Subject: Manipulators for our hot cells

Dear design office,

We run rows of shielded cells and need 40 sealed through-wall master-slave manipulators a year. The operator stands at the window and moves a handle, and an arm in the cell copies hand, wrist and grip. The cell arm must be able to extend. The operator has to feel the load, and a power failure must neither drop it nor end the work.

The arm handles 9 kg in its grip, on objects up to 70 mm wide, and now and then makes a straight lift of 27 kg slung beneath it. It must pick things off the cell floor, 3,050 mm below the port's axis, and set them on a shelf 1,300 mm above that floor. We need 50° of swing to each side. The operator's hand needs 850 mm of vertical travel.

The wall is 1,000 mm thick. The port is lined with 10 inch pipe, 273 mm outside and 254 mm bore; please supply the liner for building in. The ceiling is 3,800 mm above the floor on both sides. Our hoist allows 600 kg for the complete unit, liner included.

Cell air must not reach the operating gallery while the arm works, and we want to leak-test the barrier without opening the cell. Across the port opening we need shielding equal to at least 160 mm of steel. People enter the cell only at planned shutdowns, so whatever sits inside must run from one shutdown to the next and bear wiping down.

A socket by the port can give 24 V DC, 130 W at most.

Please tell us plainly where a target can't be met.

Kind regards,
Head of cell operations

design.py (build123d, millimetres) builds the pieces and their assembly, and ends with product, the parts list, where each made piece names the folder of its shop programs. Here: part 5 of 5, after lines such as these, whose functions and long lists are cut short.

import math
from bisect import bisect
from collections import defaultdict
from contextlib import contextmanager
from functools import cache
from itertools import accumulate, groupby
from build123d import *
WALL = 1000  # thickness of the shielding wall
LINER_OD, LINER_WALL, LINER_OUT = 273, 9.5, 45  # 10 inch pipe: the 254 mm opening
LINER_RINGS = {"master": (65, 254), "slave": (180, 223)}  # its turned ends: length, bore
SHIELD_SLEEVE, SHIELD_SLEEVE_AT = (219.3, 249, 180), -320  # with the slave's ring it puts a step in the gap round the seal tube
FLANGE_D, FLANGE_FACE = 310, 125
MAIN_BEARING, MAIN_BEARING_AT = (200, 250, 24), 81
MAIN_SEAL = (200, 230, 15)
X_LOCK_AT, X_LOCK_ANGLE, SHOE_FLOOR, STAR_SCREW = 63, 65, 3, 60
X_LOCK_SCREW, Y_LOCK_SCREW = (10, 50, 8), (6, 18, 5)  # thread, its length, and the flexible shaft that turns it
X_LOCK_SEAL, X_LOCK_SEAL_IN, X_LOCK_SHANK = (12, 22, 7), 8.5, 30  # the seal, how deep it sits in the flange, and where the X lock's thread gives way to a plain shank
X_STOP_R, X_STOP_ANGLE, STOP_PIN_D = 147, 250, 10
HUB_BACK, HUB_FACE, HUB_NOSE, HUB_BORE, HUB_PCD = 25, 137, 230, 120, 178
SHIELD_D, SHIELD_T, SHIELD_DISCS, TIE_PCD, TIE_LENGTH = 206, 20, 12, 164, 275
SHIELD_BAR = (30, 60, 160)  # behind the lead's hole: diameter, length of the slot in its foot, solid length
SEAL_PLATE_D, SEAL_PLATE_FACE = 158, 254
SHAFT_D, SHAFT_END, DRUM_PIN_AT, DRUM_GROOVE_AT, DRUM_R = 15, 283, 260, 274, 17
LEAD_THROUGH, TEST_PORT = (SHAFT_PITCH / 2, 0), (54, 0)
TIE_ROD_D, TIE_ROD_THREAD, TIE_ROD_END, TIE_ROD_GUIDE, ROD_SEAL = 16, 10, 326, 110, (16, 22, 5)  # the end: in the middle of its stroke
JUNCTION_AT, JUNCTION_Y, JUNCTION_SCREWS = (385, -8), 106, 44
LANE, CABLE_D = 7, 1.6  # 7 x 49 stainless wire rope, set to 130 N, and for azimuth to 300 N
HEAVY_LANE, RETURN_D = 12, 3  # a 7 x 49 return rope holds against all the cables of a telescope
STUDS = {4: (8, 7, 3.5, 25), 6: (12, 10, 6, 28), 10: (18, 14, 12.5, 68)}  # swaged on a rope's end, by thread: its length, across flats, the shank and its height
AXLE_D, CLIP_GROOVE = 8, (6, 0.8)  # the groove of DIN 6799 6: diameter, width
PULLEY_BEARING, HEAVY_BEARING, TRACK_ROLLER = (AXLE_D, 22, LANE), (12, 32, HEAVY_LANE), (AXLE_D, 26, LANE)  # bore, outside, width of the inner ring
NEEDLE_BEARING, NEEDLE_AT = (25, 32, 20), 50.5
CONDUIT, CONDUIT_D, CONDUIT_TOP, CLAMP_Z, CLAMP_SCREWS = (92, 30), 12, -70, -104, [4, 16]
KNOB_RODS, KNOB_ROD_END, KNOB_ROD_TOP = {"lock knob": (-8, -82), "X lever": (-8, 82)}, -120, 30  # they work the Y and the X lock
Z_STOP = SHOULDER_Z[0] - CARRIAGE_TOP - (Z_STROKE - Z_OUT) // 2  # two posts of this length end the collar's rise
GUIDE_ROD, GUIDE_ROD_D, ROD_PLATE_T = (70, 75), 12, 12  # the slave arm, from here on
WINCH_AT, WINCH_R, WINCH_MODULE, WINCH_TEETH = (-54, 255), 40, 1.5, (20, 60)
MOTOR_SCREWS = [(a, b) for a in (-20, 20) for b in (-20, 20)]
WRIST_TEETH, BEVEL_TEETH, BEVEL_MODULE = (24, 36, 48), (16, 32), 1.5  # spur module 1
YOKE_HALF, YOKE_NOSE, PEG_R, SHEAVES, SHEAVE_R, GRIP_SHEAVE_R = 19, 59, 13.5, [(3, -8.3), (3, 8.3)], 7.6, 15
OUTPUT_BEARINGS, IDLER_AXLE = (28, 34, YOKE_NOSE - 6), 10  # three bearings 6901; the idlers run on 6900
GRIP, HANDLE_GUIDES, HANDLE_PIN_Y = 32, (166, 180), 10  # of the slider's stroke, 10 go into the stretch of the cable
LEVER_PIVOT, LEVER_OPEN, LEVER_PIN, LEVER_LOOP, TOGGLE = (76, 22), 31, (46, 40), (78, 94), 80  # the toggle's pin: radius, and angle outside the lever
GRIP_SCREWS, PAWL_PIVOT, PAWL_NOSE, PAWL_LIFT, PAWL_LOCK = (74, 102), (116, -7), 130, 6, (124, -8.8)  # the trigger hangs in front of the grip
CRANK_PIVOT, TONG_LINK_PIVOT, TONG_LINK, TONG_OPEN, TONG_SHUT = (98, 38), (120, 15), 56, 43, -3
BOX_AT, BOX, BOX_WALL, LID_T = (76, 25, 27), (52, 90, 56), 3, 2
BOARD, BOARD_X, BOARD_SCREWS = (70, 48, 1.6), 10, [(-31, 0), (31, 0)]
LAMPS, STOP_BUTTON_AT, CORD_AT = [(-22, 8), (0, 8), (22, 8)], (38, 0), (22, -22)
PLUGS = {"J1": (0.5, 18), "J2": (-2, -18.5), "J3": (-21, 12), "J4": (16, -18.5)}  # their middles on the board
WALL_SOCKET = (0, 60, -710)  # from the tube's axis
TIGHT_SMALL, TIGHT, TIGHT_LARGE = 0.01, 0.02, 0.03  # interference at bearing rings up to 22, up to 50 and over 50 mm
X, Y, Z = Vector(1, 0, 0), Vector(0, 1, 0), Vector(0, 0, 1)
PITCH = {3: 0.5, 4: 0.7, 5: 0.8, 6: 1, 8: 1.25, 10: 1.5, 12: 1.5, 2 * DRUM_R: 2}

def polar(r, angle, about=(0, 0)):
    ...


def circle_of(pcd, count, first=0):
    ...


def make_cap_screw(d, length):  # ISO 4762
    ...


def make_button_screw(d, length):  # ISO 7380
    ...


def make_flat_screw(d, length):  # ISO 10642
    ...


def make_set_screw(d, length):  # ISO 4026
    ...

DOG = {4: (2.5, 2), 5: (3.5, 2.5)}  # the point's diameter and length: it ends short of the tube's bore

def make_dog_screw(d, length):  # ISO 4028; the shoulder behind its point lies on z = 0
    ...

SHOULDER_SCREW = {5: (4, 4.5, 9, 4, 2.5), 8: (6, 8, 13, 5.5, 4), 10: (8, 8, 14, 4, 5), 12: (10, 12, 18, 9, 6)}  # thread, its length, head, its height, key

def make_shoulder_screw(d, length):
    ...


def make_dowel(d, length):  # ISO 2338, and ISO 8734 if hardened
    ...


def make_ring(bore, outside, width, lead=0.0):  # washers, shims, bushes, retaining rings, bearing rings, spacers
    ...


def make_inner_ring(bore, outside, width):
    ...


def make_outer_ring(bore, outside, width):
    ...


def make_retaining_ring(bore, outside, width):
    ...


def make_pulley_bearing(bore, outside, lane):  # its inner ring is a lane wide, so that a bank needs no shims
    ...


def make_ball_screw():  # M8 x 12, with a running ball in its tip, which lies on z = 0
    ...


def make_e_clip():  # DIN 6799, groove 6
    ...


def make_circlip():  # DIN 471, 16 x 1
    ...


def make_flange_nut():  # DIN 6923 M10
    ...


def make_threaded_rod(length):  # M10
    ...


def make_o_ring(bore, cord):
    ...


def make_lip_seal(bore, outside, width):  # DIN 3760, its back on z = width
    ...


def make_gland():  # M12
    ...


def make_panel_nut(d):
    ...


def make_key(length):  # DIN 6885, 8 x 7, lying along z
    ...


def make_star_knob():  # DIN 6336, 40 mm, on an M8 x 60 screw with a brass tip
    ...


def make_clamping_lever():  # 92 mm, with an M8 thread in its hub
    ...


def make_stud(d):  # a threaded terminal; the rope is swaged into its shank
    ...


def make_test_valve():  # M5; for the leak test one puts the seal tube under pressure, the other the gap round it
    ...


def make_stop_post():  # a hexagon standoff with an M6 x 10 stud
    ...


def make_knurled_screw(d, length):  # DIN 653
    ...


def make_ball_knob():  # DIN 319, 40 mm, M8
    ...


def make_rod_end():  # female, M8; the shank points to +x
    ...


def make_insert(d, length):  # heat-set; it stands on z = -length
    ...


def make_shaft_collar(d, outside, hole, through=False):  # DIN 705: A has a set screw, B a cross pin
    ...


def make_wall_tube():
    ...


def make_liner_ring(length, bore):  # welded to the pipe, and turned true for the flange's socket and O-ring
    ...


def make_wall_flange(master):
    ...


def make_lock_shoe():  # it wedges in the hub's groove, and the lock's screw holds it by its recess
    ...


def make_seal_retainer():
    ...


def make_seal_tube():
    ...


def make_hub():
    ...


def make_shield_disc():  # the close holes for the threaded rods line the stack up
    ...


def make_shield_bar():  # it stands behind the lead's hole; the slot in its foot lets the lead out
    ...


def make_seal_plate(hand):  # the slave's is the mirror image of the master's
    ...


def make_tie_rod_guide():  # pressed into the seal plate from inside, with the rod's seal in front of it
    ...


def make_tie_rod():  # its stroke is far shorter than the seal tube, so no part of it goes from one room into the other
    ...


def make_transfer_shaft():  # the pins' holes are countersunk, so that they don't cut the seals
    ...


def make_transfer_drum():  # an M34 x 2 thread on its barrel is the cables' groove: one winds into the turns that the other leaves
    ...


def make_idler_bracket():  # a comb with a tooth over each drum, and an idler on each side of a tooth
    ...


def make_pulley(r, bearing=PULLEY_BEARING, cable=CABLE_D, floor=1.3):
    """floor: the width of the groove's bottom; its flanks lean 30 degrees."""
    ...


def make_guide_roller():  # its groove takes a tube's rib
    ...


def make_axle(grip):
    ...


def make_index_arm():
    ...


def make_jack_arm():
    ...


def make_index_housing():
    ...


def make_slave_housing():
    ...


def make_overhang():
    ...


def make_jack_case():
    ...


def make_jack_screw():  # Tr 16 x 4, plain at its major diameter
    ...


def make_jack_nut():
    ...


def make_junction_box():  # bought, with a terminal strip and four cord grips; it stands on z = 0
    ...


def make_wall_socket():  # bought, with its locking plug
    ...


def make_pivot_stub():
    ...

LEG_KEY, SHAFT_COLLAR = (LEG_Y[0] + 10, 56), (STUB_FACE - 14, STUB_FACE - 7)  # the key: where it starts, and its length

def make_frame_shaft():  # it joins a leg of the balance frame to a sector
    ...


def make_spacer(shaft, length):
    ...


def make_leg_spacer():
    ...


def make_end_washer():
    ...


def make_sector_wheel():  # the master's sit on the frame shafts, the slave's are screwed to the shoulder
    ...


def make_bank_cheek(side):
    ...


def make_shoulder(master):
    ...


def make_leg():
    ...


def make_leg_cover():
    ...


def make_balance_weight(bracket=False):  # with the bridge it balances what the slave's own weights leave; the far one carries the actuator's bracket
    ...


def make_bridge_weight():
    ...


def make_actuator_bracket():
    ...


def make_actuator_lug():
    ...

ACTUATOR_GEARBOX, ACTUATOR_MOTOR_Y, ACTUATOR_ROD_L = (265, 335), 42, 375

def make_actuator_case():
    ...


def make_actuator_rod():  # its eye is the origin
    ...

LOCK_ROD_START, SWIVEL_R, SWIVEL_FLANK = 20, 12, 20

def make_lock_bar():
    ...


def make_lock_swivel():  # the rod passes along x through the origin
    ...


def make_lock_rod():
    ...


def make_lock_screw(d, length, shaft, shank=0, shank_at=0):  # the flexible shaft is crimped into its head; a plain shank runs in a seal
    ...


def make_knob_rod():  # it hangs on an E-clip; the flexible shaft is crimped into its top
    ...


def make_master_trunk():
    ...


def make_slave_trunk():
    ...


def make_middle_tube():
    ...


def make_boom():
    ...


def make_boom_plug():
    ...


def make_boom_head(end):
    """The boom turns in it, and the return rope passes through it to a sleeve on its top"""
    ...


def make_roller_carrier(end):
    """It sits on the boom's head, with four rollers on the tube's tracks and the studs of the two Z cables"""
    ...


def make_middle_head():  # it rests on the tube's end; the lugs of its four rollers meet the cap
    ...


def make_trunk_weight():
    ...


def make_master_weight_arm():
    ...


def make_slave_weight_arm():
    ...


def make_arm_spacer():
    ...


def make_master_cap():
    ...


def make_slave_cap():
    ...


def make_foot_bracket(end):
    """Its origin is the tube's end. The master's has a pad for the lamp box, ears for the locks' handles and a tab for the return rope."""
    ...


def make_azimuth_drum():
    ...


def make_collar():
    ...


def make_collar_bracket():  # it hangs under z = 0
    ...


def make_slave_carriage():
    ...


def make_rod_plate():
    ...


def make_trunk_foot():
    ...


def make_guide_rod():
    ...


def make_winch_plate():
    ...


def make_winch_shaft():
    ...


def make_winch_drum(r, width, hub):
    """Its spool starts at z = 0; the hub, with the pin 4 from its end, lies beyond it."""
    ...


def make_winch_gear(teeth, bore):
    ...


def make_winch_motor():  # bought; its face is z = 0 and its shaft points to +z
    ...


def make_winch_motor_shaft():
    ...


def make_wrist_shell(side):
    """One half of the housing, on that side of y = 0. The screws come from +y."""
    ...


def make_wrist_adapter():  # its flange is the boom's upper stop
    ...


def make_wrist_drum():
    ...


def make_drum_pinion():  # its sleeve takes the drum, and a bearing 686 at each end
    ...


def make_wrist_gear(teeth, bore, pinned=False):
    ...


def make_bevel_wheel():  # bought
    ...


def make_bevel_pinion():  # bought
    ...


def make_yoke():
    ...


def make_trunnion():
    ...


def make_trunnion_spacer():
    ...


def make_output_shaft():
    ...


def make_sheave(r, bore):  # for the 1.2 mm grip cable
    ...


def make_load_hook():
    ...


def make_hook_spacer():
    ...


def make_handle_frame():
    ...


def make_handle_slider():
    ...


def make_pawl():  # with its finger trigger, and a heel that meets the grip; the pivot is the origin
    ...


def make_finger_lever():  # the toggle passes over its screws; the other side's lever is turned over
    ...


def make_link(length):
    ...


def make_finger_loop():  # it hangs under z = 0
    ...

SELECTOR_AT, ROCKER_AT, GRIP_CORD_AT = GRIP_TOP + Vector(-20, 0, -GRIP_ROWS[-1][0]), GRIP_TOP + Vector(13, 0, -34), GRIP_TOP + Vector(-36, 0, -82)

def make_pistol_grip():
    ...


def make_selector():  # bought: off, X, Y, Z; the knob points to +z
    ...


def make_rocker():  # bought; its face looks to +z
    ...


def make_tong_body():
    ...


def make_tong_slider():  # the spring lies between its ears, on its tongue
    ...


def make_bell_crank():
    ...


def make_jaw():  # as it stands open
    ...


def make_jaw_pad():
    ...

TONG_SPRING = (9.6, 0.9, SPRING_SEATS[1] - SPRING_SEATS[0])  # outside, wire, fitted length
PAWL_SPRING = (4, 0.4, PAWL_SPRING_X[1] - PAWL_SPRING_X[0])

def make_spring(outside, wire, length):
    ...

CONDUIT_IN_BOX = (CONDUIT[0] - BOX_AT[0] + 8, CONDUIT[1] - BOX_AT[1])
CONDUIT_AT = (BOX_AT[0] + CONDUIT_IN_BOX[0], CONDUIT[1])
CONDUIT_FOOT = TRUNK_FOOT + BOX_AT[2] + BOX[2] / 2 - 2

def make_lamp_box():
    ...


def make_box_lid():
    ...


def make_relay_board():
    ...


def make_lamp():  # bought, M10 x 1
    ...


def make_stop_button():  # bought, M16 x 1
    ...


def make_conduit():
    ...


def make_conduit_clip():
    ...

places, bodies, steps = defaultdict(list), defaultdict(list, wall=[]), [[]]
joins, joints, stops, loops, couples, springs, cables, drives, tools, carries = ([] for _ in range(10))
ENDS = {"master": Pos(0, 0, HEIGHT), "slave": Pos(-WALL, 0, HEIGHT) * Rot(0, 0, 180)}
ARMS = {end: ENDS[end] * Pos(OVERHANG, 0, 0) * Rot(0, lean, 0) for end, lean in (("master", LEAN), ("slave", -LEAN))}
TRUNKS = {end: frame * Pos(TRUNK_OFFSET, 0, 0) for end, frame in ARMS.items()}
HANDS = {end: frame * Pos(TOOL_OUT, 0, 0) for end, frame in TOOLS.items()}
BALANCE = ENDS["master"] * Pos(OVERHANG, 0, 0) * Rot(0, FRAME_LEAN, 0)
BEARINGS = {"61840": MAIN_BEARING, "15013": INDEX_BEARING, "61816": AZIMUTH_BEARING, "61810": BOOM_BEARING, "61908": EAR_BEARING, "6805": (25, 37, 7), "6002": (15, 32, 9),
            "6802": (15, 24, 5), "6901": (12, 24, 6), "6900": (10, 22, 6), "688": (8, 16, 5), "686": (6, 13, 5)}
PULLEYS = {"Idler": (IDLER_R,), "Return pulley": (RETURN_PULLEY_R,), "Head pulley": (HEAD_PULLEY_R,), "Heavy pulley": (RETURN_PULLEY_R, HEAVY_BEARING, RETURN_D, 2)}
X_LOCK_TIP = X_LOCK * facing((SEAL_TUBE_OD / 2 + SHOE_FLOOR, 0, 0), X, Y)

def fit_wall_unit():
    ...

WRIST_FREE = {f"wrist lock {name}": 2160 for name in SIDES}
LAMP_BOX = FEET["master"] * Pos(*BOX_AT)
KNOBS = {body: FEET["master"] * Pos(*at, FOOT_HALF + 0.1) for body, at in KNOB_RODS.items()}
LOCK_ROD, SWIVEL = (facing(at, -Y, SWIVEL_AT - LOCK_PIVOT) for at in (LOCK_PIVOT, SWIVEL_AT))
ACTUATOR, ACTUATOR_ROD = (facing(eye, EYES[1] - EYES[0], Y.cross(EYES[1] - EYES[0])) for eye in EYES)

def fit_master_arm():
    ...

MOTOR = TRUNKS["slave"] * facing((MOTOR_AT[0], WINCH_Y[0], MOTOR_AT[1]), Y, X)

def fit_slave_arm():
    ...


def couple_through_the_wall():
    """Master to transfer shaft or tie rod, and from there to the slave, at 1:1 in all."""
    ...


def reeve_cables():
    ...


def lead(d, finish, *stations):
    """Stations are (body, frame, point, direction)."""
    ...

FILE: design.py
def lay_leads():
    near, far, arm, trunk, tool = ENDS["master"], ENDS["slave"], ARMS["master"], TRUNKS["master"], HANDS["master"]
    x, z = JUNCTION_AT
    box, gland = JUNCTION_Y + 15, SEAL_PLATE_FACE + 22
    stack, hole = SHIELD_DISCS * SHIELD_T - WALL - HUB_BACK, LEAD_THROUGH[0]
    bar_end, aside = stack + SHIELD_BAR[1] + SHIELD_BAR[2], hole + SHIELD_BAR[0] / 2 + 5.5  # the winch lead passes beside the shield bar
    # the supply lead hangs with slack for X and X index together
    lead(9, "black rubber", ("wall", near, Vector(WALL_SOCKET) + X * 52, X), ("wall", near, (220, 15, -730), (1, -0.3, 0)), ("wall", near, (370, 0, -645), (0.3, 0.1, 1)),
         ("wall", near, (365, 40, -410), (-0.05, 0.3, 1)), ("overhang", near, (x - 16, box, z - 130), (0, 0.1, 1)), ("overhang", near, (x - 16, box, z - 36), Z))
    jack = places["Jack case"][0]
    lead(6, "black rubber", ("overhang", near, (x, box, z - 36), -Z), ("overhang", near, (x - 30, 150, -220), (-0.5, 0.2, -1)), ("jack", jack, (215, -62, 30), (-1, 0.1, -0.8)), ("jack", jack, (166, -54, 0), -X))
    lead(6, "black rubber", ("overhang", near, (x + 42, box, z + 12), X), ("overhang", near, (620, 170, 60), (1, 0.4, 0.6)), ("balance frame", BALANCE, (0, 195, 130), (1, 0, 0.2)),
         ("actuator", ACTUATOR, (0, 56, ACTUATOR_GEARBOX[1] + 40), (0, -0.6, -1)), ("actuator", ACTUATOR, (0, ACTUATOR_MOTOR_Y, ACTUATOR_GEARBOX[1]), -Z))
    lead(8, "grey plastic", ("overhang", near, (x + 16, box, z - 36), -Z), ("overhang", near, (520, 60, -128), (1, -1, 0)), ("overhang", near, (640, -95, -110), (1, -0.5, 0.1)),
         ("overhang", near, (760, -125, -100), (1, 0, 0.1)), ("master arm", arm, (135, -100, -15), (1, 0.3, 0.8)), ("master arm", arm, (205, -45, 12), (0.6, 1, 0)),
         ("master arm", trunk, (*CONDUIT_AT, CONDUIT_TOP + 10), -Z), ("master arm", trunk, (*CONDUIT_AT, CONDUIT_FOOT - 6), -Z))
    lead(5, "black rubber", ("overhang", near, (x, JUNCTION_Y, z), -Y), ("overhang", near, (x, 78, z), -Y), ("overhang", near, (x - 40, 50, -4), (-1, -0.6, 0)), ("seal tube", near, (gland + 14, *LEAD_THROUGH), -X),
         *[("seal tube", near, (u, y, 0), -X) for u, y in ((bar_end + 120, hole), (bar_end + 15, aside), (stack + SHIELD_BAR[1] + 3, aside), (stack + 1, hole))],
         ("seal tube", far, (gland + 14, -LEAD_THROUGH[0], LEAD_THROUGH[1]), X), ("seal tube", far, (360, -54, 0), (1, -0.2, 0.2)), ("seal tube", far, (430, -56, 62), (1, 0, 1)), ("seal tube", far, (560, -80, 190), (0.8, -0.3, 1)),
         ("slave arm", MOTOR, (60, -50, -25), X), ("slave arm", MOTOR, (165, -5, -25), Y), ("slave arm", MOTOR, (131, 22, -25), -X))
    cord = Vector(*CORD_AT, -BOX[2] / 2)
    plugs = {name: Vector(BOARD_X + BOARD[2] + 7, *at) for name, at in PLUGS.items()}
    inside = lambda d, *stations: lead(d, "grey plastic", *(("master arm", LAMP_BOX, p, way) for p, way in stations))
    inside(3, ((*CONDUIT_IN_BOX, BOX[2] / 2 - 8), -Z), (plugs["J1"] + X * 3, -X))
    inside(2, (cord + Z * 10, Z), (cord + Vector(6, 10, 16), Y), (plugs["J2"], -X))
    inside(2, (plugs["J3"], X), ((34, 0, 0), Y), ((STOP_BUTTON_AT[0], BOX[1] / 2 - 18, STOP_BUTTON_AT[1]), Y))
    for y, z in LAMPS:
        inside(1.5, (plugs["J4"], X), ((31, (y + plugs["J4"].Y) / 2, -6), (0, y - plugs["J4"].Y, 26)), ((BOX[0] + LID_T - 12, y, z), X))
    lead(5, "black rubber", ("master arm", LAMP_BOX, cord + Z * 10, -Z), ("master arm", LAMP_BOX, cord - Z * 30, -Z))
    lead(18, "black rubber", ("master arm", LAMP_BOX, cord - Z * 30, -Z), ("master arm", near, (628, 0, -1200), (0.15, 0, -1)), ("handle", near, (585, 0, -1334), (-1, 0, -0.5)),
         ("handle", tool, GRIP_CORD_AT - X * 30 - Z * 8, (1, 0, 0.6)))
    lead(3.5, "black rubber", ("handle", tool, GRIP_CORD_AT - X * 30 - Z * 8, (1, 0, 0.6)), ("handle", tool, GRIP_CORD_AT - X * 3, X), ("handle", tool, GRIP_CORD_AT + X * 16, X))
    for way in (-1, 1):  # the rocker's forward and back contacts; its middle one is fed from the selector's common
        lead(1.2, "grey plastic", ("handle", tool, GRIP_CORD_AT + X * 16, X), ("handle", tool, GRIP_CORD_AT + Vector(23, 2 * way, 14), Z),
             ("handle", tool, ROCKER_AT + Vector(-19, 2 * way, 4 * way - 8), (0.3, 0, 1)), ("handle", tool, ROCKER_AT + Vector(-11, 2 * way, 4 * way), X))
    lead(1.2, "red plastic", ("handle", tool, SELECTOR_AT + Vector(4, 0, 16), Z), ("handle", tool, ROCKER_AT - Vector(19, 0, 8), (0.3, 0, 1)), ("handle", tool, ROCKER_AT - X * 11, X))
    lead(2, "grey plastic", ("handle", tool, GRIP_CORD_AT + X * 16, X), ("handle", tool, SELECTOR_AT + Z * 16, -Z))
    knob, lever = KNOBS.values()
    lead(Y_LOCK_SCREW[2], "stainless steel", ("Y lock", SWIVEL, (0, 0, 28), Z), ("lock swivel", SWIVEL, (0, 0, 45), Z), ("master arm", arm, (45, -165, -400), (0.3, 0.3, -1)),
         ("master arm", knob, (0, -10, 330), (0, 0.1, -1)), ("master arm", knob, (0, 0, 40), -Z), ("lock knob", knob, (0, 0, 19), -Z))
    # the X lock's flexible shaft runs down to its lever, within the operator's reach
    lead(X_LOCK_SCREW[2], "stainless steel", ("X lock", X_LOCK_TIP, (0, 0, 58), Z), ("wall", X_LOCK_TIP, (0, 0, 85), Z), ("wall", near, (190, 125, 260), (1, 0.1, -0.2)),
         ("overhang", near, (420, 205, 60), (0.6, 0.15, -1)), ("overhang", near, (520, 205, -200), (0.4, -0.15, -1)), ("master arm", lever, (-15, 40, 380), (0.15, -0.25, -1)), ("master arm", lever, (0, 0, 60), -Z), ("X lever", lever, (0, 0, KNOB_ROD_TOP), -Z))


# ======================================================================== Parts list
ALU, STAINLESS, HARD_STAINLESS, STEEL, ALLOY = "aluminium 6061-T6", "stainless steel 303", "stainless steel 420", "mild steel S235", "alloy steel 42CrMo4"
BLACK, CLEAR, GREY, PALE, BRIGHT = "#23252e paint", "anodised aluminium", "#7d7d7b paint", "#c5c8c8 paint", "stainless steel"
MADE = {
    **{name: ("stainless steel 304", BRIGHT) for name in ("Wall tube", "Master liner ring", "Slave liner ring")},
    "Master flange": (STEEL, "#9a917d paint"), "Slave flange": (STEEL, "#9a917d paint"), "Seal retainer": (ALU, BLACK),
    "Seal tube": (STEEL, GREY), "Hub": (STEEL, GREY), "Lock shoe": ("phenolic laminate", "#6a4526 plastic"), "Tie rod guide": ("phosphor bronze", "bronze"),
    "Shield disc": (STEEL, GREY), "Shield sleeve": (STEEL, GREY), "Shield bar": (STEEL, GREY), "Master seal plate": (ALU, "aluminium"), "Slave seal plate": (ALU, "aluminium"),
    "Transfer shaft": ("hardened shaft steel", "chrome"), "Tie rod": ("hardened shaft steel", "chrome"), "Transfer drum": (ALU, "aluminium"), "Idler bracket": (ALU, "aluminium"),
    "Index arm": (ALU, GREY), "Jack arm": (ALU, GREY), "Index housing": (ALU, "#5e625f paint"), "Slave housing": (ALU, "#5e625f paint"), "Overhang": ("aluminium A356", "#5e625f paint"),
    **{name: (ALU, "aluminium") for name in PULLEYS}, "Guide roller": (ALLOY, "nickel"), **{f"Axle {grip}": (HARD_STAINLESS, BRIGHT) for grip in (19, 41, 70, 84, 94, 107)},
    **{name: (ALU, "aluminium") for name in ("Axle spacer 7", "Axle spacer 14.4", "Axle spacer 55.8", "Leg spacer", "Bank cheek a", "Bank cheek b")},
    "Pivot stub": (STAINLESS, BRIGHT), "Frame shaft": ("case-hardening steel 16MnCr5", "steel"), "End washer": (ALU, BLACK), "Sector wheel": (ALLOY, "nickel"),
    "Shoulder": (ALU, BLACK), "Slave shoulder": (ALU, BLACK), "Leg": (ALU, BLACK), "Leg cover": ("aluminium 5052-H32", BLACK), **{name: (ALU, PALE) for name in ("Balance weight", "Bracket weight", "Bridge weight")},
    **{name: (STEEL, BLACK) for name in ("Trunk weight", "Master weight arm", "Slave weight arm", "Collar bracket")}, "Arm spacer": (STAINLESS, BRIGHT), "Hook spacer": (STAINLESS, BRIGHT),
    "Actuator bracket": ("steel C45", BLACK), "Actuator lug": ("steel C45", BLACK), "Lock bar": (ALU, BLACK), "Lock swivel": (STAINLESS, BRIGHT), "Lock rod": (STAINLESS, BRIGHT),
    "Lock screw": ("brass C360", "brass"), "X lock screw": (STAINLESS, BRIGHT), "Knob rod": (STAINLESS, BRIGHT),
    **{name: ("aluminium 6063-T6", CLEAR) for name in ("Master trunk", "Slave trunk", "Middle tube")}, "Boom": ("aluminium 6063-T6", "#8a8580 anodised aluminium"), "Boom plug": (ALU, "aluminium"),
    **{name: (ALU, "aluminium") for name in ("Master boom head", "Slave boom head", "Middle head", "Master roller carrier", "Slave roller carrier")},
    "Master cap": (ALU, "aluminium"), "Slave cap": (ALU, "aluminium"), "Master foot": (ALU, BLACK), "Slave foot": (ALU, BLACK), "Azimuth drum": (ALU, "aluminium"), "Collar": (STEEL, BLACK),
    "Slave carriage": (STEEL, BLACK), "Rod plate": (ALU, BLACK), "Trunk foot": (ALU, BLACK), "Guide rod": ("hardened shaft steel", "chrome"), "Winch plate": (ALU, "aluminium"),
    "Winch shaft": (STAINLESS, BRIGHT), "Large winch drum": (ALU, "aluminium"), "Small winch drum": (ALU, "aluminium"), "Winch gear": (STAINLESS, BRIGHT), "Winch pinion": (STAINLESS, BRIGHT),
    "Wrist shell a": (ALU, BLACK), "Wrist shell b": (ALU, BLACK), "Wrist adapter": (ALU, BLACK), "Wrist drum": (ALU, "aluminium"), "Yoke": (ALU, BLACK),
    **{name: (HARD_STAINLESS, BRIGHT) for name in ("Drum pinion", "Idler gear", "Differential gear")},
    **{name: (STAINLESS, BRIGHT) for name in ("Trunnion", "Trunnion spacer", "Output shaft", "Pawl", "Handle slider", "Tong slider", "Toggle link", "Tong link", "Bell crank", "Jaw")},
    "Yoke sheave": ("phosphor bronze", "bronze"), "Grip sheave": ("phosphor bronze", "bronze"), "Load hook": ("stainless steel 304", BRIGHT),
    "Handle frame": (ALU, "aluminium"), "Finger lever": (ALU, "aluminium"), "Finger loop": ("PA12", "#23252e plastic"), "Pistol grip": ("PA12", "#23252e plastic"), "Tong body": (ALU, "aluminium"),
    "Jaw pad": ("rubber NBR", "black rubber"), "Tong spring": ("spring steel", "steel"), "Pawl spring": ("spring steel", "steel"),
    "Lamp box": (ALU, BLACK), "Box lid": ("aluminium 5052-H32", BLACK), "Relay board": ("FR4", "green plastic"), "Conduit": ("aluminium 6063-T6", "aluminium"), "Conduit clip": ("copper", "copper"),
}


def thread(male, d, start, end, pitch=None):
    return {"male": male, "d": d, "pitch": pitch or PITCH[d], "from": list(start), "to": list(end)}


def unit(name, material, finish, grams, *threads, **more):
    return {"bought": name, "material": material, "finish": finish, "grams": grams, **({"threads": list(threads)} if threads else {}), **more}


JACK = "lead screw jack with gear motor and adjustable end switches, 24 V 4 A, 2000 N, peak 2700 N, 12 mm/s, self-locking"
ACTUATOR_UNIT = "electric linear actuator with end switches, 24 V 5 A, 6000 N, peak 7500 N, 5 mm/s, stroke 225, 412 closed, self-locking"
WINCH_UNIT = "worm gear motor with end switches, 24 V 3 A, 6 N m, peak 12 N m, 30 rpm, self-locking"
THIN_BEARINGS = {"61840": ("ball bearing 61840, 200 x 250 x 24", 2650), "15013": ("crossed roller bearing 150 x 176 x 13", 600), "61816": ("ball bearing 61816, 80 x 100 x 10", 150),
                 "61810": ("ball bearing 61810, 50 x 65 x 7", 52), "61908": ("ball bearing 61908, 40 x 62 x 12", 112)}
BOUGHT = {
    **{f"{ring} ring {size}": unit(THIN_BEARINGS[size][0], "bearing steel 100Cr6", "steel", round(THIN_BEARINGS[size][1] * share)) if size in THIN_BEARINGS else {"bought": f"BEARING {size}"}
       for size in BEARINGS for ring, share in (("Inner", 0.35), ("Outer", 0.65))},
    "Pulley bearing": unit("shielded pulley bearing 8 x 22, inner ring 7 wide", "stainless steel 420", "steel", 11),
    "Heavy bearing": unit("shielded pulley bearing 12 x 32, inner ring 12 wide", "stainless steel 420", "steel", 40),
    "Track roller": unit("shielded track roller 8 x 26, inner ring 7 wide", "stainless steel 420", "steel", 19),
    "Ball screw": unit("ball-tipped set screw M8 x 12, running ball", "steel C45", "blackened steel", 3.5, thread(True, 8, (0, 0, 12), (0, 0, 1.2))),
    "Needle bearing": unit("drawn cup needle bearing HK2520, 25 x 32 x 20", "bearing steel 100Cr6", "steel", 33), "Collar roller": {"bought": "BEARING 625"},
    f"Threaded rod {TIE_LENGTH}": {"bought": f"ROD M10x{TIE_LENGTH}"},
    "Stop pin": unit("hardened dowel pin 10 m6 x 30, steel, ISO 8734", "bearing steel 100Cr6", "steel", 18.5), "Twist peg": unit("hardened dowel pin 3 m6 x 8, steel, ISO 8734", "bearing steel 100Cr6", "steel", 0.4),
    "Stop post": unit(f"male-female hexagon standoff M6 x {Z_STOP} + 10, 10 across flats, steel", STEEL, "zinc steel", 27, thread(True, 6, (0, 0, 0), (0, 0, -10))),
    **{f"Dog screw M{d}x{length}": unit(f"socket set screw with dog point ISO 4028 M{d} x {length}", ALLOY, "nickel", round(0.0045 * d * d * length, 1), thread(True, d, (0, 0, length - DOG[d][1]), (0, 0, 0)))
       for d, length in ((4, 10), (5, 12), (5, 30))},
    "Flange nut": unit("flange nut DIN 6923 M10", "steel C45", "zinc steel", 12, thread(False, 10, (0, 0, 0), (0, 0, 10))),
    "E-clip": {"bought": "DIN6799 6"}, "Gland": {"bought": "GLAND M12"},
    "Gland nut": unit("cable gland lock nut M12 x 1.5", "brass C360", "nickel", 2, thread(False, 12, (0, 0, 0), (0, 0, 2.8))),
    **{name: unit(f"panel nut M{d} x 1", "brass C360", "nickel", 2, thread(False, d, (0, 0, 0), (0, 0, 2.8), 1)) for name, d in (("Lamp nut", 10), ("Button nut", 16))},
    "Flange O-ring": {"bought": f"ORING {LINER_OD}x4"}, "Retainer O-ring": {"bought": "ORING 245x3"}, "Plate O-ring": {"bought": "ORING 117x2"},
    "Tie rod seal": unit("rod seal with wiper 16 x 22 x 5, nbr", "rubber NBR", "black rubber", 1.5),
    "Test valve": unit("test point valve M5 with cap and sealing washer", "brass C360", "nickel", 7, thread(True, 5, (0, 0, 0), (0, 0, -6))),
    **{f"Rope stud M{d}": unit(f"threaded swage terminal M{d} for {rope} mm wire rope", "stainless steel 316", BRIGHT, grams, thread(True, d, (0, 0, 0), (0, 0, -STUDS[d][0])))
       for d, rope, grams in ((4, CABLE_D, 4), (6, RETURN_D, 12), (10, 6, 75))},
    "Cord grommet": unit("rubber cable sleeve 3.5 x 7 x 12", "rubber CR", "black rubber", 0.5), "Lead grommet": unit("rubber cable sleeve 5 x 10 x 24", "rubber CR", "black rubber", 2),
    "Main lip seal": unit("rotary shaft seal 200 x 230 x 15, type A, nbr", "rubber NBR", "black rubber", 190), "Shaft lip seal": unit("rotary shaft seal 15 x 26 x 7, type A, nbr", "rubber NBR", "black rubber", 4),
    "Lock lip seal": unit("rotary shaft seal 12 x 22 x 7, type A, nbr", "rubber NBR", "black rubber", 3),
    "Circlip 16": unit("shaft circlip DIN 471 16 x 1, groove 15.2 x 1.1", "spring steel", "blackened steel", 0.8, flexible=True),
    **{f"Retaining ring {d}": unit(f"light retaining ring clip for a {d} mm {seat}", "spring steel", "blackened steel", grams, flexible=True) for d, seat, grams in ((50, "shaft", 4), (65, "bore", 5), (80, "shaft", 10))},
    f"Key {LEG_KEY[1]}": unit(f"parallel key DIN6885 A 8 x 7 x {LEG_KEY[1]}, steel C45", "steel C45", "steel", 24),
    "Clamping lever": unit("adjustable clamping lever M8 female, lever 92 mm, zinc", "zinc", BLACK, 180, thread(False, 8, (0, 0, 0), (0, 0, 18))),
    "Star knob": unit("star knob DIN 6336 40 on a screw M8 x 60 with a brass tip", "steel C45", "blackened steel", 55, thread(True, 8, (0, 0, 0), (0, 0, -STAR_SCREW))),
    **{name: unit(f"knurled thumb screw DIN 653 M{d} x {length}", "steel C45", "blackened steel", grams, thread(True, d, (0, 0, 0), (0, 0, -length)))
       for name, d, length, grams in (("Knurled screw", 4, 12, 6), ("Lock-out screw", 3, 10, 2.7))},
    "Ball knob": unit("ball knob DIN 319 C 40 M8", "bakelite", "black plastic", 45, thread(False, 8, (0, 0, 0), (0, 0, 18))),
    "Rod end": unit("rod end M8 female, bore 8", "steel C45", "zinc steel", 40, thread(False, 8, (36, 0, 0), (19, 0, 0))),
    "Shaft collar 8": unit("shaft collar DIN 705 A 8", STAINLESS, BRIGHT, 9, thread(False, 4, (8, 0, 4), (4, 0, 4))), "Pinned collar": unit("shaft collar DIN 705 B 8", STAINLESS, BRIGHT, 9),
    "Shaft collar 12": unit("shaft collar DIN 705 A 12", STAINLESS, BRIGHT, 24, thread(False, 6, (11, 0, 6), (6, 0, 6))), "Carriage bush": unit("sintered bronze bush 12 x 16 x 20", "sintered bronze", "bronze", 12),
    "Spring bush": unit("bronze guide sleeve 2 x 5 x 24", "phosphor bronze", "bronze", 3.5), "Insert M3x5": {"bought": "INSERT M3x5"}, "Insert M4x8": {"bought": "INSERT M4x8"},
    "Bevel wheel": unit("straight bevel gear m 1.5, 32 teeth", "steel C45", "steel", 95), "Bevel pinion": unit("straight bevel gear m 1.5, 16 teeth, D bore", "steel C45", "steel", 18),
    "Jack case": unit(JACK, "aluminium A380", BLACK, 1700), "Jack screw": unit(JACK, "steel C45", "#7a6a48 steel", 600), "Jack nut": unit(JACK, "steel C45", BLACK, 350),
    "Actuator case": unit(ACTUATOR_UNIT, "aluminium A380", BLACK, 2200), "Actuator rod": unit(ACTUATOR_UNIT, "steel C45", "blackened steel", 950),
    "Winch motor": unit(WINCH_UNIT, "aluminium A380", BLACK, 1150, *[thread(False, 4, (x, y, 0), (x, y, -10)) for x, y in MOTOR_SCREWS]), "Winch motor shaft": unit(WINCH_UNIT, "steel C45", "steel", 20),
    "Junction box": unit("junction box with a 12-way terminal strip and four cord grips, 10 A", "PC", "#23252e plastic", 90), "Wall socket": unit("circular wall socket with locking plug, 8 poles, 10 A", "aluminium A380", "#5a5546 paint", 110),
    "Lamp": unit("pilot lamp M10 x 1, red LED 10 mA", "PC", "#e02818 plastic", 3, thread(True, 10, (0, 0, 0), (0, 0, -12), 1)),
    "Stop button": unit("emergency stop button M16 x 1, 1 NC, 24 V 3 A", "PC", "#c0281e plastic", 18, thread(True, 16, (0, 0, 0), (0, 0, -18), 1)),
    "Selector": unit("rotary selector switch 16 mm, 1 pole 4 positions, 24 V 1 A", "PC", "black plastic", 12), "Rocker": unit("rocker switch (on)-off-(on), 24 V 1 A", "PC", "black plastic", 4),
}
SCREW_STANDARDS = {"Cap": "ISO4762", "Button": "ISO7380", "Flat": "ISO10642", "Set": "ISO4026"}
THREADS = {"Hub": [thread(False, 10, (x, y, HUB_BACK), (x, y, HUB_BACK + 20)) for x, y in circle_of(TIE_PCD, 3, 90)],
           **{name: [thread(True, d, (0, 0, 0), (0, 0, length))] for name, (d, length, _) in (("Lock screw", Y_LOCK_SCREW), ("X lock screw", (X_LOCK_SCREW[0], X_LOCK_SHANK, 0)))},
           "Lock swivel": [thread(False, 6, (0, 0, 16), (0, 0, 4.6))],
           "Master flange": [thread(False, 10, *[(*polar(r, X_LOCK_ANGLE), X_LOCK_AT) for r in (FLANGE_D / 2 - 16, MAIN_BEARING[1] / 2 - 6)])],
           "Lock rod": [thread(True, 8, (0, 0, LOCK_ROD_START), (0, 0, 40))], "Knob rod": [thread(True, 8, (0, 0, KNOB_ROD_END), (0, 0, KNOB_ROD_END + 16))]}
PARKED = dict.fromkeys(("X", "Y", "Z", "azimuth", "elevation", "twist", "grip", "X index", "Y index", "Z index"), 0)
SHOW = [(PARKED | WRIST_FREE | {"X lock": 120, "Y lock": 180, "Z lock": 1080, "pawl": PAWL_LIFT}, 0.4),
        ({"X": 20, "Y": -20, "Z": 560, "elevation": -20, "Y index": 45, "Z index": 420}, 1.6),
        ({"grip": GRIP}, 0.5),
        ({"X": -22, "Y": 5, "Z": 220, "azimuth": 60, "elevation": -60, "X index": 8}, 1.5),
        ({"twist": 120}, 0.7),
        ({"grip": 0}, 0.4),
        (PARKED, 1.4)]


def listed(name):
    kind, size = name.split()[0], name.split()[-1]
    if name in MADE:
        return {"folder": name.lower().replace(" ", "_").replace(".", "_"), "material": MADE[name][0], "finish": MADE[name][1], **({"threads": THREADS[name]} if name in THREADS else {})}
    if name in BOUGHT:
        return BOUGHT[name]
    if kind == "Shoulder":
        d, length = map(int, size.split("x"))
        nominal, reach, head, high, _ = SHOULDER_SCREW[d]
        grams = round(0.006 * (nominal ** 2 * reach + d * d * length + 0.8 * head * head * high), 1)
        return unit(f"shoulder screw {d} x {length}, M{nominal}", ALLOY, "nickel", grams, thread(True, nominal, (0, 0, 0), (0, 0, -reach)))
    return {"bought": f"{'ISO2338' if kind == 'Dowel' else SCREW_STANDARDS[kind]} {size}"}


if __name__ == "__main__":
    fit_wall_unit()
    fit_master_arm()
    fit_slave_arm()
    couple_through_the_wall()
    reeve_cables()
    lay_leads()
    assembly = Compound(children=[
        *[at * make_wall_tube() for at in places["Wall tube"]],  # Wall tube
        *[at * make_liner_ring(*LINER_RINGS["master"]) for at in places["Master liner ring"]],  # Master liner ring
        *[at * make_liner_ring(*LINER_RINGS["slave"]) for at in places["Slave liner ring"]],  # Slave liner ring
        *[at * make_wall_flange(master=True) for at in places["Master flange"]],  # Master flange
        *[at * make_wall_flange(master=False) for at in places["Slave flange"]],  # Slave flange
        *[at * make_seal_retainer() for at in places["Seal retainer"]],  # Seal retainer
        *[at * make_seal_tube() for at in places["Seal tube"]],  # Seal tube
        *[at * make_hub() for at in places["Hub"]],  # Hub
        *[at * make_lock_shoe() for at in places["Lock shoe"]],  # Lock shoe
        *[at * make_shield_disc() for at in places["Shield disc"]],  # Shield disc
        *[at * make_ring(*SHIELD_SLEEVE, 1) for at in places["Shield sleeve"]],  # Shield sleeve
        *[at * make_shield_bar() for at in places["Shield bar"]],  # Shield bar
        *[at * make_trunk_weight() for at in places["Trunk weight"]],  # Trunk weight
        *[at * make_master_weight_arm() for at in places["Master weight arm"]],  # Master weight arm
        *[at * make_slave_weight_arm() for at in places["Slave weight arm"]],  # Slave weight arm
        *[at * make_arm_spacer() for at in places["Arm spacer"]],  # Arm spacer
        *[at * make_seal_plate(1) for at in places["Master seal plate"]],  # Master seal plate
        *[at * make_seal_plate(-1) for at in places["Slave seal plate"]],  # Slave seal plate
        *[at * make_transfer_shaft() for at in places["Transfer shaft"]],  # Transfer shaft
        *[at * make_tie_rod() for at in places["Tie rod"]],  # Tie rod
        *[at * make_tie_rod_guide() for at in places["Tie rod guide"]],  # Tie rod guide
        *[at * make_transfer_drum() for at in places["Transfer drum"]],  # Transfer drum
        *[at * make_idler_bracket() for at in places["Idler bracket"]],  # Idler bracket
        *[at * make_index_arm() for at in places["Index arm"]],  # Index arm
        *[at * make_jack_arm() for at in places["Jack arm"]],  # Jack arm
        *[at * make_index_housing() for at in places["Index housing"]],  # Index housing
        *[at * make_slave_housing() for at in places["Slave housing"]],  # Slave housing
        *[at * make_overhang() for at in places["Overhang"]],  # Overhang
        *[at * make_pulley(*PULLEYS["Idler"]) for at in places["Idler"]],  # Idler
        *[at * make_pulley(*PULLEYS["Return pulley"]) for at in places["Return pulley"]],  # Return pulley
        *[at * make_pulley(*PULLEYS["Head pulley"]) for at in places["Head pulley"]],  # Head pulley
        *[at * make_pulley(*PULLEYS["Heavy pulley"]) for at in places["Heavy pulley"]],  # Heavy pulley
        *[at * make_guide_roller() for at in places["Guide roller"]],  # Guide roller
        *[at * make_axle(19) for at in places["Axle 19"]],  # Axle 19
        *[at * make_axle(41) for at in places["Axle 41"]],  # Axle 41
        *[at * make_axle(70) for at in places["Axle 70"]],  # Axle 70
        *[at * make_axle(84) for at in places["Axle 84"]],  # Axle 84
        *[at * make_axle(94) for at in places["Axle 94"]],  # Axle 94
        *[at * make_axle(107) for at in places["Axle 107"]],  # Axle 107
        *[at * make_spacer(AXLE_D, 7) for at in places["Axle spacer 7"]],  # Axle spacer 7
        *[at * make_spacer(AXLE_D, 14.4) for at in places["Axle spacer 14.4"]],  # Axle spacer 14.4
        *[at * make_spacer(AXLE_D, 55.8) for at in places["Axle spacer 55.8"]],  # Axle spacer 55.8
        *[at * make_leg_spacer() for at in places["Leg spacer"]],  # Leg spacer
        *[at * make_bank_cheek(1) for at in places["Bank cheek a"]],  # Bank cheek a
        *[at * make_bank_cheek(-1) for at in places["Bank cheek b"]],  # Bank cheek b
        *[at * make_pivot_stub() for at in places["Pivot stub"]],  # Pivot stub
        *[at * make_frame_shaft() for at in places["Frame shaft"]],  # Frame shaft
        *[at * make_end_washer() for at in places["End washer"]],  # End washer

        *[at * make_sector_wheel() for at in places["Sector wheel"]],  # Sector wheel
        *[at * make_shoulder(master=True) for at in places["Shoulder"]],  # Shoulder
        *[at * make_shoulder(master=False) for at in places["Slave shoulder"]],  # Slave shoulder
        *[at * make_leg() for at in places["Leg"]],  # Leg
        *[at * make_leg_cover() for at in places["Leg cover"]],  # Leg cover
        *[at * make_balance_weight() for at in places["Balance weight"]],  # Balance weight
        *[at * make_balance_weight(bracket=True) for at in places["Bracket weight"]],  # Bracket weight
        *[at * make_bridge_weight() for at in places["Bridge weight"]],  # Bridge weight
        *[at * make_actuator_bracket() for at in places["Actuator bracket"]],  # Actuator bracket
        *[at * make_actuator_lug() for at in places["Actuator lug"]],  # Actuator lug
        *[at * make_lock_bar() for at in places["Lock bar"]],  # Lock bar
        *[at * make_lock_swivel() for at in places["Lock swivel"]],  # Lock swivel
        *[at * make_lock_rod() for at in places["Lock rod"]],  # Lock rod
        *[at * make_lock_screw(*Y_LOCK_SCREW) for at in places["Lock screw"]],  # Lock screw
        *[at * make_lock_screw(*X_LOCK_SCREW, X_LOCK_SEAL[0], X_LOCK_SHANK) for at in places["X lock screw"]],  # X lock screw
        *[at * make_knob_rod() for at in places["Knob rod"]],  # Knob rod
        *[at * make_master_trunk() for at in places["Master trunk"]],  # Master trunk
        *[at * make_slave_trunk() for at in places["Slave trunk"]],  # Slave trunk
        *[at * make_middle_tube() for at in places["Middle tube"]],  # Middle tube
        *[at * make_boom() for at in places["Boom"]],  # Boom
        *[at * make_boom_plug() for at in places["Boom plug"]],  # Boom plug
        *[at * make_boom_head("master") for at in places["Master boom head"]],  # Master boom head
        *[at * make_roller_carrier("master") for at in places["Master roller carrier"]],  # Master roller carrier
        *[at * make_boom_head("slave") for at in places["Slave boom head"]],  # Slave boom head
        *[at * make_roller_carrier("slave") for at in places["Slave roller carrier"]],  # Slave roller carrier
        *[at * make_middle_head() for at in places["Middle head"]],  # Middle head
        *[at * make_master_cap() for at in places["Master cap"]],  # Master cap
        *[at * make_slave_cap() for at in places["Slave cap"]],  # Slave cap
        *[at * make_foot_bracket("master") for at in places["Master foot"]],  # Master foot
        *[at * make_foot_bracket("slave") for at in places["Slave foot"]],  # Slave foot
        *[at * make_azimuth_drum() for at in places["Azimuth drum"]],  # Azimuth drum
        *[at * make_collar() for at in places["Collar"]],  # Collar
        *[at * make_collar_bracket() for at in places["Collar bracket"]],  # Collar bracket
        *[at * make_slave_carriage() for at in places["Slave carriage"]],  # Slave carriage
        *[at * make_rod_plate() for at in places["Rod plate"]],  # Rod plate
        *[at * make_trunk_foot() for at in places["Trunk foot"]],  # Trunk foot
        *[at * make_guide_rod() for at in places["Guide rod"]],  # Guide rod
        *[at * make_winch_plate() for at in places["Winch plate"]],  # Winch plate
        *[at * make_winch_shaft() for at in places["Winch shaft"]],  # Winch shaft
        *[at * make_winch_drum(WINCH_R, 9.8, 6.5) for at in places["Large winch drum"]],  # Large winch drum
        *[at * make_winch_drum(WINCH_R / 2, 16.8, 8) for at in places["Small winch drum"]],  # Small winch drum
        *[at * make_winch_gear(WINCH_TEETH[1], SHAFT_D) for at in places["Winch gear"]],  # Winch gear
        *[at * make_winch_gear(WINCH_TEETH[0], 10) for at in places["Winch pinion"]],  # Winch pinion
        *[at * make_wrist_shell(1) for at in places["Wrist shell a"]],  # Wrist shell a
        *[at * make_wrist_shell(-1) for at in places["Wrist shell b"]],  # Wrist shell b
        *[at * make_wrist_adapter() for at in places["Wrist adapter"]],  # Wrist adapter
        *[at * make_wrist_drum() for at in places["Wrist drum"]],  # Wrist drum
        *[at * make_yoke() for at in places["Yoke"]],  # Yoke
        *[at * make_drum_pinion() for at in places["Drum pinion"]],  # Drum pinion
        *[at * make_wrist_gear(WRIST_TEETH[1], 22 - TIGHT_SMALL) for at in places["Idler gear"]],  # Idler gear
        *[at * make_wrist_gear(WRIST_TEETH[2], 24, pinned=True) for at in places["Differential gear"]],  # Differential gear
        *[at * make_trunnion() for at in places["Trunnion"]],  # Trunnion
        *[at * make_trunnion_spacer() for at in places["Trunnion spacer"]],  # Trunnion spacer
        *[at * make_output_shaft() for at in places["Output shaft"]],  # Output shaft
        *[at * make_pawl() for at in places["Pawl"]],  # Pawl
        *[at * make_handle_slider() for at in places["Handle slider"]],  # Handle slider
        *[at * make_tong_slider() for at in places["Tong slider"]],  # Tong slider
        *[at * make_link(TOGGLE) for at in places["Toggle link"]],  # Toggle link
        *[at * make_link(TONG_LINK) for at in places["Tong link"]],  # Tong link
        *[at * make_bell_crank() for at in places["Bell crank"]],  # Bell crank
        *[at * make_jaw() for at in places["Jaw"]],  # Jaw
        *[at * make_sheave(SHEAVE_R, 3.03) for at in places["Yoke sheave"]],  # Yoke sheave
        *[at * make_sheave(GRIP_SHEAVE_R, 6.03) for at in places["Grip sheave"]],  # Grip sheave
        *[at * make_load_hook() for at in places["Load hook"]],  # Load hook
        *[at * make_hook_spacer() for at in places["Hook spacer"]],  # Hook spacer
        *[at * make_handle_frame() for at in places["Handle frame"]],  # Handle frame
        *[at * make_finger_lever() for at in places["Finger lever"]],  # Finger lever
        *[at * make_finger_loop() for at in places["Finger loop"]],  # Finger loop
        *[at * make_pistol_grip() for at in places["Pistol grip"]],  # Pistol grip
        *[at * make_tong_body() for at in places["Tong body"]],  # Tong body
        *[at * make_jaw_pad() for at in places["Jaw pad"]],  # Jaw pad
        *[at * make_spring(*TONG_SPRING) for at in places["Tong spring"]],  # Tong spring
        *[at * make_spring(*PAWL_SPRING) for at in places["Pawl spring"]],  # Pawl spring
        *[at * make_lamp_box() for at in places["Lamp box"]],  # Lamp box
        *[at * make_box_lid() for at in places["Box lid"]],  # Box lid
        *[at * make_relay_board() for at in places["Relay board"]],  # Relay board
        *[at * make_conduit() for at in places["Conduit"]],  # Conduit
        *[at * make_conduit_clip() for at in places["Conduit clip"]],  # Conduit clip
        *[at * make_inner_ring(*BEARINGS["61840"]) for at in places["Inner ring 61840"]],  # Inner ring 61840
        *[at * make_outer_ring(*BEARINGS["61840"]) for at in places["Outer ring 61840"]],  # Outer ring 61840
        *[at * make_inner_ring(*BEARINGS["15013"]) for at in places["Inner ring 15013"]],  # Inner ring 15013
        *[at * make_outer_ring(*BEARINGS["15013"]) for at in places["Outer ring 15013"]],  # Outer ring 15013
        *[at * make_inner_ring(*BEARINGS["61816"]) for at in places["Inner ring 61816"]],  # Inner ring 61816
        *[at * make_outer_ring(*BEARINGS["61816"]) for at in places["Outer ring 61816"]],  # Outer ring 61816
        *[at * make_inner_ring(*BEARINGS["61810"]) for at in places["Inner ring 61810"]],  # Inner ring 61810
        *[at * make_outer_ring(*BEARINGS["61810"]) for at in places["Outer ring 61810"]],  # Outer ring 61810
        *[at * make_inner_ring(*BEARINGS["61908"]) for at in places["Inner ring 61908"]],  # Inner ring 61908
        *[at * make_outer_ring(*BEARINGS["61908"]) for at in places["Outer ring 61908"]],  # Outer ring 61908
        *[at * make_inner_ring(*BEARINGS["6805"]) for at in places["Inner ring 6805"]],  # Inner ring 6805
        *[at * make_outer_ring(*BEARINGS["6805"]) for at in places["Outer ring 6805"]],  # Outer ring 6805
        *[at * make_inner_ring(*BEARINGS["6002"]) for at in places["Inner ring 6002"]],  # Inner ring 6002
        *[at * make_outer_ring(*BEARINGS["6002"]) for at in places["Outer ring 6002"]],  # Outer ring 6002
        *[at * make_inner_ring(*BEARINGS["6802"]) for at in places["Inner ring 6802"]],  # Inner ring 6802
        *[at * make_outer_ring(*BEARINGS["6802"]) for at in places["Outer ring 6802"]],  # Outer ring 6802
        *[at * make_inner_ring(*BEARINGS["6901"]) for at in places["Inner ring 6901"]],  # Inner ring 6901
        *[at * make_outer_ring(*BEARINGS["6901"]) for at in places["Outer ring 6901"]],  # Outer ring 6901
        *[at * make_inner_ring(*BEARINGS["6900"]) for at in places["Inner ring 6900"]],  # Inner ring 6900
        *[at * make_outer_ring(*BEARINGS["6900"]) for at in places["Outer ring 6900"]],  # Outer ring 6900
        *[at * make_inner_ring(*BEARINGS["688"]) for at in places["Inner ring 688"]],  # Inner ring 688
        *[at * make_outer_ring(*BEARINGS["688"]) for at in places["Outer ring 688"]],  # Outer ring 688
        *[at * make_inner_ring(*BEARINGS["686"]) for at in places["Inner ring 686"]],  # Inner ring 686
        *[at * make_outer_ring(*BEARINGS["686"]) for at in places["Outer ring 686"]],  # Outer ring 686
        *[at * make_pulley_bearing(*PULLEY_BEARING) for at in places["Pulley bearing"]],  # Pulley bearing
        *[at * make_pulley_bearing(*HEAVY_BEARING) for at in places["Heavy bearing"]],  # Heavy bearing
        *[at * make_pulley_bearing(*TRACK_ROLLER) for at in places["Track roller"]],  # Track roller
        *[at * make_ring(*NEEDLE_BEARING, 0.3) for at in places["Needle bearing"]],  # Needle bearing
        *[at * make_ring(5, 16, 5, 0.3) for at in places["Collar roller"]],  # Collar roller
        *[at * make_threaded_rod(TIE_LENGTH) for at in places["Threaded rod 275"]],  # Threaded rod 275
        *[at * make_dowel(STOP_PIN_D, 30) for at in places["Stop pin"]],  # Stop pin
        *[at * make_dowel(3, 8) for at in places["Twist peg"]],  # Twist peg
        *[at * make_stop_post() for at in places["Stop post"]],  # Stop post
        *[at * make_ball_screw() for at in places["Ball screw"]],  # Ball screw
        *[at * make_stud(4) for at in places["Rope stud M4"]],  # Rope stud M4
        *[at * make_stud(6) for at in places["Rope stud M6"]],  # Rope stud M6
        *[at * make_stud(10) for at in places["Rope stud M10"]],  # Rope stud M10
        *[at * make_dog_screw(4, 10) for at in places["Dog screw M4x10"]],  # Dog screw M4x10
        *[at * make_dog_screw(5, 12) for at in places["Dog screw M5x12"]],  # Dog screw M5x12
        *[at * make_dog_screw(5, 30) for at in places["Dog screw M5x30"]],  # Dog screw M5x30
        *[at * make_flange_nut() for at in places["Flange nut"]],  # Flange nut
        *[at * make_e_clip() for at in places["E-clip"]],  # E-clip
        *[at * make_gland() for at in places["Gland"]],  # Gland
        *[at * make_test_valve() for at in places["Test valve"]],  # Test valve
        *[at * make_panel_nut(12) for at in places["Gland nut"]],  # Gland nut
        *[at * make_panel_nut(10) for at in places["Lamp nut"]],  # Lamp nut
        *[at * make_panel_nut(16) for at in places["Button nut"]],  # Button nut
        *[at * make_o_ring(LINER_OD, 4) for at in places["Flange O-ring"]],  # Flange O-ring
        *[at * make_o_ring(245, 3) for at in places["Retainer O-ring"]],  # Retainer O-ring
        *[at * make_o_ring(117, 2) for at in places["Plate O-ring"]],  # Plate O-ring
        *[at * make_ring(3.5, 7.2, 12) for at in places["Cord grommet"]],  # Cord grommet
        *[at * make_ring(5, 10.2, 24) for at in places["Lead grommet"]],  # Lead grommet
        *[at * make_lip_seal(*MAIN_SEAL) for at in places["Main lip seal"]],  # Main lip seal
        *[at * make_lip_seal(SHAFT_D, 26, 7) for at in places["Shaft lip seal"]],  # Shaft lip seal
        *[at * make_lip_seal(*X_LOCK_SEAL) for at in places["Lock lip seal"]],  # Lock lip seal
        *[at * make_lip_seal(*ROD_SEAL) for at in places["Tie rod seal"]],  # Tie rod seal
        *[at * make_circlip() for at in places["Circlip 16"]],  # Circlip 16
        *[at * make_retaining_ring(48, 53, 1.5) for at in places["Retaining ring 50"]],  # Retaining ring 50
        *[at * make_retaining_ring(61, 67.4, 1.5) for at in places["Retaining ring 65"]],  # Retaining ring 65
        *[at * make_retaining_ring(77.6, 85, 1.9) for at in places["Retaining ring 80"]],  # Retaining ring 80
        *[at * make_key(56) for at in places["Key 56"]],  # Key 56
        *[at * make_clamping_lever() for at in places["Clamping lever"]],  # Clamping lever
        *[at * make_star_knob() for at in places["Star knob"]],  # Star knob
        *[at * make_knurled_screw(4, 12) for at in places["Knurled screw"]],  # Knurled screw
        *[at * make_knurled_screw(3, 10) for at in places["Lock-out screw"]],  # Lock-out screw
        *[at * make_ball_knob() for at in places["Ball knob"]],  # Ball knob
        *[at * make_rod_end() for at in places["Rod end"]],  # Rod end
        *[at * make_shaft_collar(8, 16, 4) for at in places["Shaft collar 8"]],  # Shaft collar 8
        *[at * make_shaft_collar(8, 16, 3, through=True) for at in places["Pinned collar"]],  # Pinned collar
        *[at * make_shaft_collar(GUIDE_ROD_D, 22, 6) for at in places["Shaft collar 12"]],  # Shaft collar 12
        *[at * make_ring(GUIDE_ROD_D + 0.03, 16, 20, 0.3) for at in places["Carriage bush"]],  # Carriage bush
        *[at * make_ring(2, 5.02, 24, 0.3) for at in places["Spring bush"]],  # Spring bush
        *[at * make_insert(3, 5) for at in places["Insert M3x5"]],  # Insert M3x5
        *[at * make_insert(4, 8) for at in places["Insert M4x8"]],  # Insert M4x8
        *[at * make_bevel_wheel() for at in places["Bevel wheel"]],  # Bevel wheel
        *[at * make_bevel_pinion() for at in places["Bevel pinion"]],  # Bevel pinion
        *[at * make_jack_case() for at in places["Jack case"]],  # Jack case
        *[at * make_jack_screw() for at in places["Jack screw"]],  # Jack screw
        *[at * make_jack_nut() for at in places["Jack nut"]],  # Jack nut
        *[at * make_actuator_case() for at in places["Actuator case"]],  # Actuator case
        *[at * make_actuator_rod() for at in places["Actuator rod"]],  # Actuator rod
        *[at * make_winch_motor() for at in places["Winch motor"]],  # Winch motor
        *[at * make_winch_motor_shaft() for at in places["Winch motor shaft"]],  # Winch motor shaft
        *[at * make_junction_box() for at in places["Junction box"]],  # Junction box
        *[at * make_wall_socket() for at in places["Wall socket"]],  # Wall socket
        *[at * make_lamp() for at in places["Lamp"]],  # Lamp
        *[at * make_stop_button() for at in places["Stop button"]],  # Stop button
        *[at * make_selector() for at in places["Selector"]],  # Selector
        *[at * make_rocker() for at in places["Rocker"]],  # Rocker
        *[at * make_button_screw(3, 8) for at in places["Button screw M3x8"]],  # Button screw M3x8
        *[at * make_button_screw(4, 8) for at in places["Button screw M4x8"]],  # Button screw M4x8
        *[at * make_button_screw(4, 12) for at in places["Button screw M4x12"]],  # Button screw M4x12
        *[at * make_button_screw(5, 12) for at in places["Button screw M5x12"]],  # Button screw M5x12
        *[at * make_button_screw(6, 16) for at in places["Button screw M6x16"]],  # Button screw M6x16
        *[at * make_button_screw(8, 16) for at in places["Button screw M8x16"]],  # Button screw M8x16
        *[at * make_cap_screw(3, 16) for at in places["Cap screw M3x16"]],  # Cap screw M3x16
        *[at * make_cap_screw(4, 12) for at in places["Cap screw M4x12"]],  # Cap screw M4x12
        *[at * make_cap_screw(4, 30) for at in places["Cap screw M4x30"]],  # Cap screw M4x30
        *[at * make_cap_screw(4, 35) for at in places["Cap screw M4x35"]],  # Cap screw M4x35
        *[at * make_cap_screw(5, 30) for at in places["Cap screw M5x30"]],  # Cap screw M5x30
        *[at * make_cap_screw(6, 16) for at in places["Cap screw M6x16"]],  # Cap screw M6x16
        *[at * make_cap_screw(6, 20) for at in places["Cap screw M6x20"]],  # Cap screw M6x20
        *[at * make_cap_screw(6, 35) for at in places["Cap screw M6x35"]],  # Cap screw M6x35
        *[at * make_cap_screw(6, 45) for at in places["Cap screw M6x45"]],  # Cap screw M6x45
        *[at * make_cap_screw(8, 25) for at in places["Cap screw M8x25"]],  # Cap screw M8x25
        *[at * make_cap_screw(8, 30) for at in places["Cap screw M8x30"]],  # Cap screw M8x30
        *[at * make_cap_screw(8, 35) for at in places["Cap screw M8x35"]],  # Cap screw M8x35
        *[at * make_cap_screw(8, 75) for at in places["Cap screw M8x75"]],  # Cap screw M8x75
        *[at * make_cap_screw(10, 30) for at in places["Cap screw M10x30"]],  # Cap screw M10x30
        *[at * make_cap_screw(10, 50) for at in places["Cap screw M10x50"]],  # Cap screw M10x50
        *[at * make_cap_screw(10, 70) for at in places["Cap screw M10x70"]],  # Cap screw M10x70
        *[at * make_cap_screw(10, 130) for at in places["Cap screw M10x130"]],  # Cap screw M10x130
        *[at * make_cap_screw(10, 180) for at in places["Cap screw M10x180"]],  # Cap screw M10x180
        *[at * make_dowel(3, 10) for at in places["Dowel 3x10"]],  # Dowel 3x10
        *[at * make_dowel(3, 16) for at in places["Dowel 3x16"]],  # Dowel 3x16
        *[at * make_dowel(4, 24) for at in places["Dowel 4x24"]],  # Dowel 4x24
        *[at * make_dowel(5, 14) for at in places["Dowel 5x14"]],  # Dowel 5x14
        *[at * make_dowel(5, 22) for at in places["Dowel 5x22"]],  # Dowel 5x22
        *[at * make_dowel(6, 14) for at in places["Dowel 6x14"]],  # Dowel 6x14
        *[at * make_dowel(6, 24) for at in places["Dowel 6x24"]],  # Dowel 6x24
        *[at * make_dowel(6, 60) for at in places["Dowel 6x60"]],  # Dowel 6x60
        *[at * make_dowel(8, 35) for at in places["Dowel 8x35"]],  # Dowel 8x35
        *[at * make_dowel(8, 120) for at in places["Dowel 8x120"]],  # Dowel 8x120
        *[at * make_flat_screw(3, 10) for at in places["Flat screw M3x10"]],  # Flat screw M3x10
        *[at * make_flat_screw(4, 16) for at in places["Flat screw M4x16"]],  # Flat screw M4x16
        *[at * make_flat_screw(5, 16) for at in places["Flat screw M5x16"]],  # Flat screw M5x16
        *[at * make_flat_screw(8, 20) for at in places["Flat screw M8x20"]],  # Flat screw M8x20
        *[at * make_set_screw(4, 4) for at in places["Set screw M4x4"]],  # Set screw M4x4
        *[at * make_set_screw(5, 5) for at in places["Set screw M5x5"]],  # Set screw M5x5
        *[at * make_set_screw(6, 6) for at in places["Set screw M6x6"]],  # Set screw M6x6
        *[at * make_set_screw(10, 16) for at in places["Set screw M10x16"]],  # Set screw M10x16
        *[at * make_shoulder_screw(5, 5) for at in places["Shoulder screw 5x5"]],  # Shoulder screw 5x5
        *[at * make_shoulder_screw(8, 7) for at in places["Shoulder screw 8x7"]],  # Shoulder screw 8x7
        *[at * make_shoulder_screw(8, 16) for at in places["Shoulder screw 8x16"]],  # Shoulder screw 8x16
        *[at * make_shoulder_screw(IDLER_AXLE, 6) for at in places["Shoulder screw 10x6"]],  # Shoulder screw 10x6
        *[at * make_shoulder_screw(12, 12) for at in places["Shoulder screw 12x12"]],  # Shoulder screw 12x12
        *[at * make_shoulder_screw(12, 35) for at in places["Shoulder screw 12x35"]],  # Shoulder screw 12x35
    ])
    product = {
        "name": "Through-wall master-slave manipulator, 9 kg",
        "yearly": 40,
        "stands": False,
        "mounted": ["Master flange-1", "Wall socket-1"],  # it is the wall tube that is built in; the flange sits on it against the wall
        "pieces": {name: listed(name) for name in places},
        "bodies": dict(bodies), "joins": joins, "joints": joints, "stops": stops, "loops": loops, "couples": couples, "springs": springs,
        "drives": drives, "tools": tools, "carries": carries,
        # Supply, from the wall cabinet through the wall socket and the 9 mm lead (8 cores of 1 mm2) to the junction box:
        #   control rail 24 V 0.4 A; motor rail 0 to 24 V, held to 5 A, either way round, from the one speed controller, which we supply loose for the cabinet; two lines that ask it for a direction.
        # The grey lead takes all on to the relay board in the lamp box, and brings the three switched motor lines back.
        #   X jack 4 A: relay K1, 6 mm lead from the junction box.  Y actuator 5 A: K2, 6 mm lead.  Winch motor 3 A: K3, 5 mm lead through both glands of the seal tube.
        #   All three lock themselves and carry their own end switches; there are no brakes, encoders or fans.
        #   Selector and rocker in the grip: coiled cord to the board. The selector pulls in one relay and lights its lamp.
        #   The stop button lies in the control rail: it drops all relays and the direction lines.
        "cables": cables,
        "order": steps[0],
        "show": [{"move": dict(pose), "seconds": seconds} for pose, seconds in zip(accumulate((move for move, _ in SHOW), lambda pose, move: pose | move), (s for _, s in SHOW))],
        "spec": {"grams": 461000, "volts": 24, "watts": 130},
    }
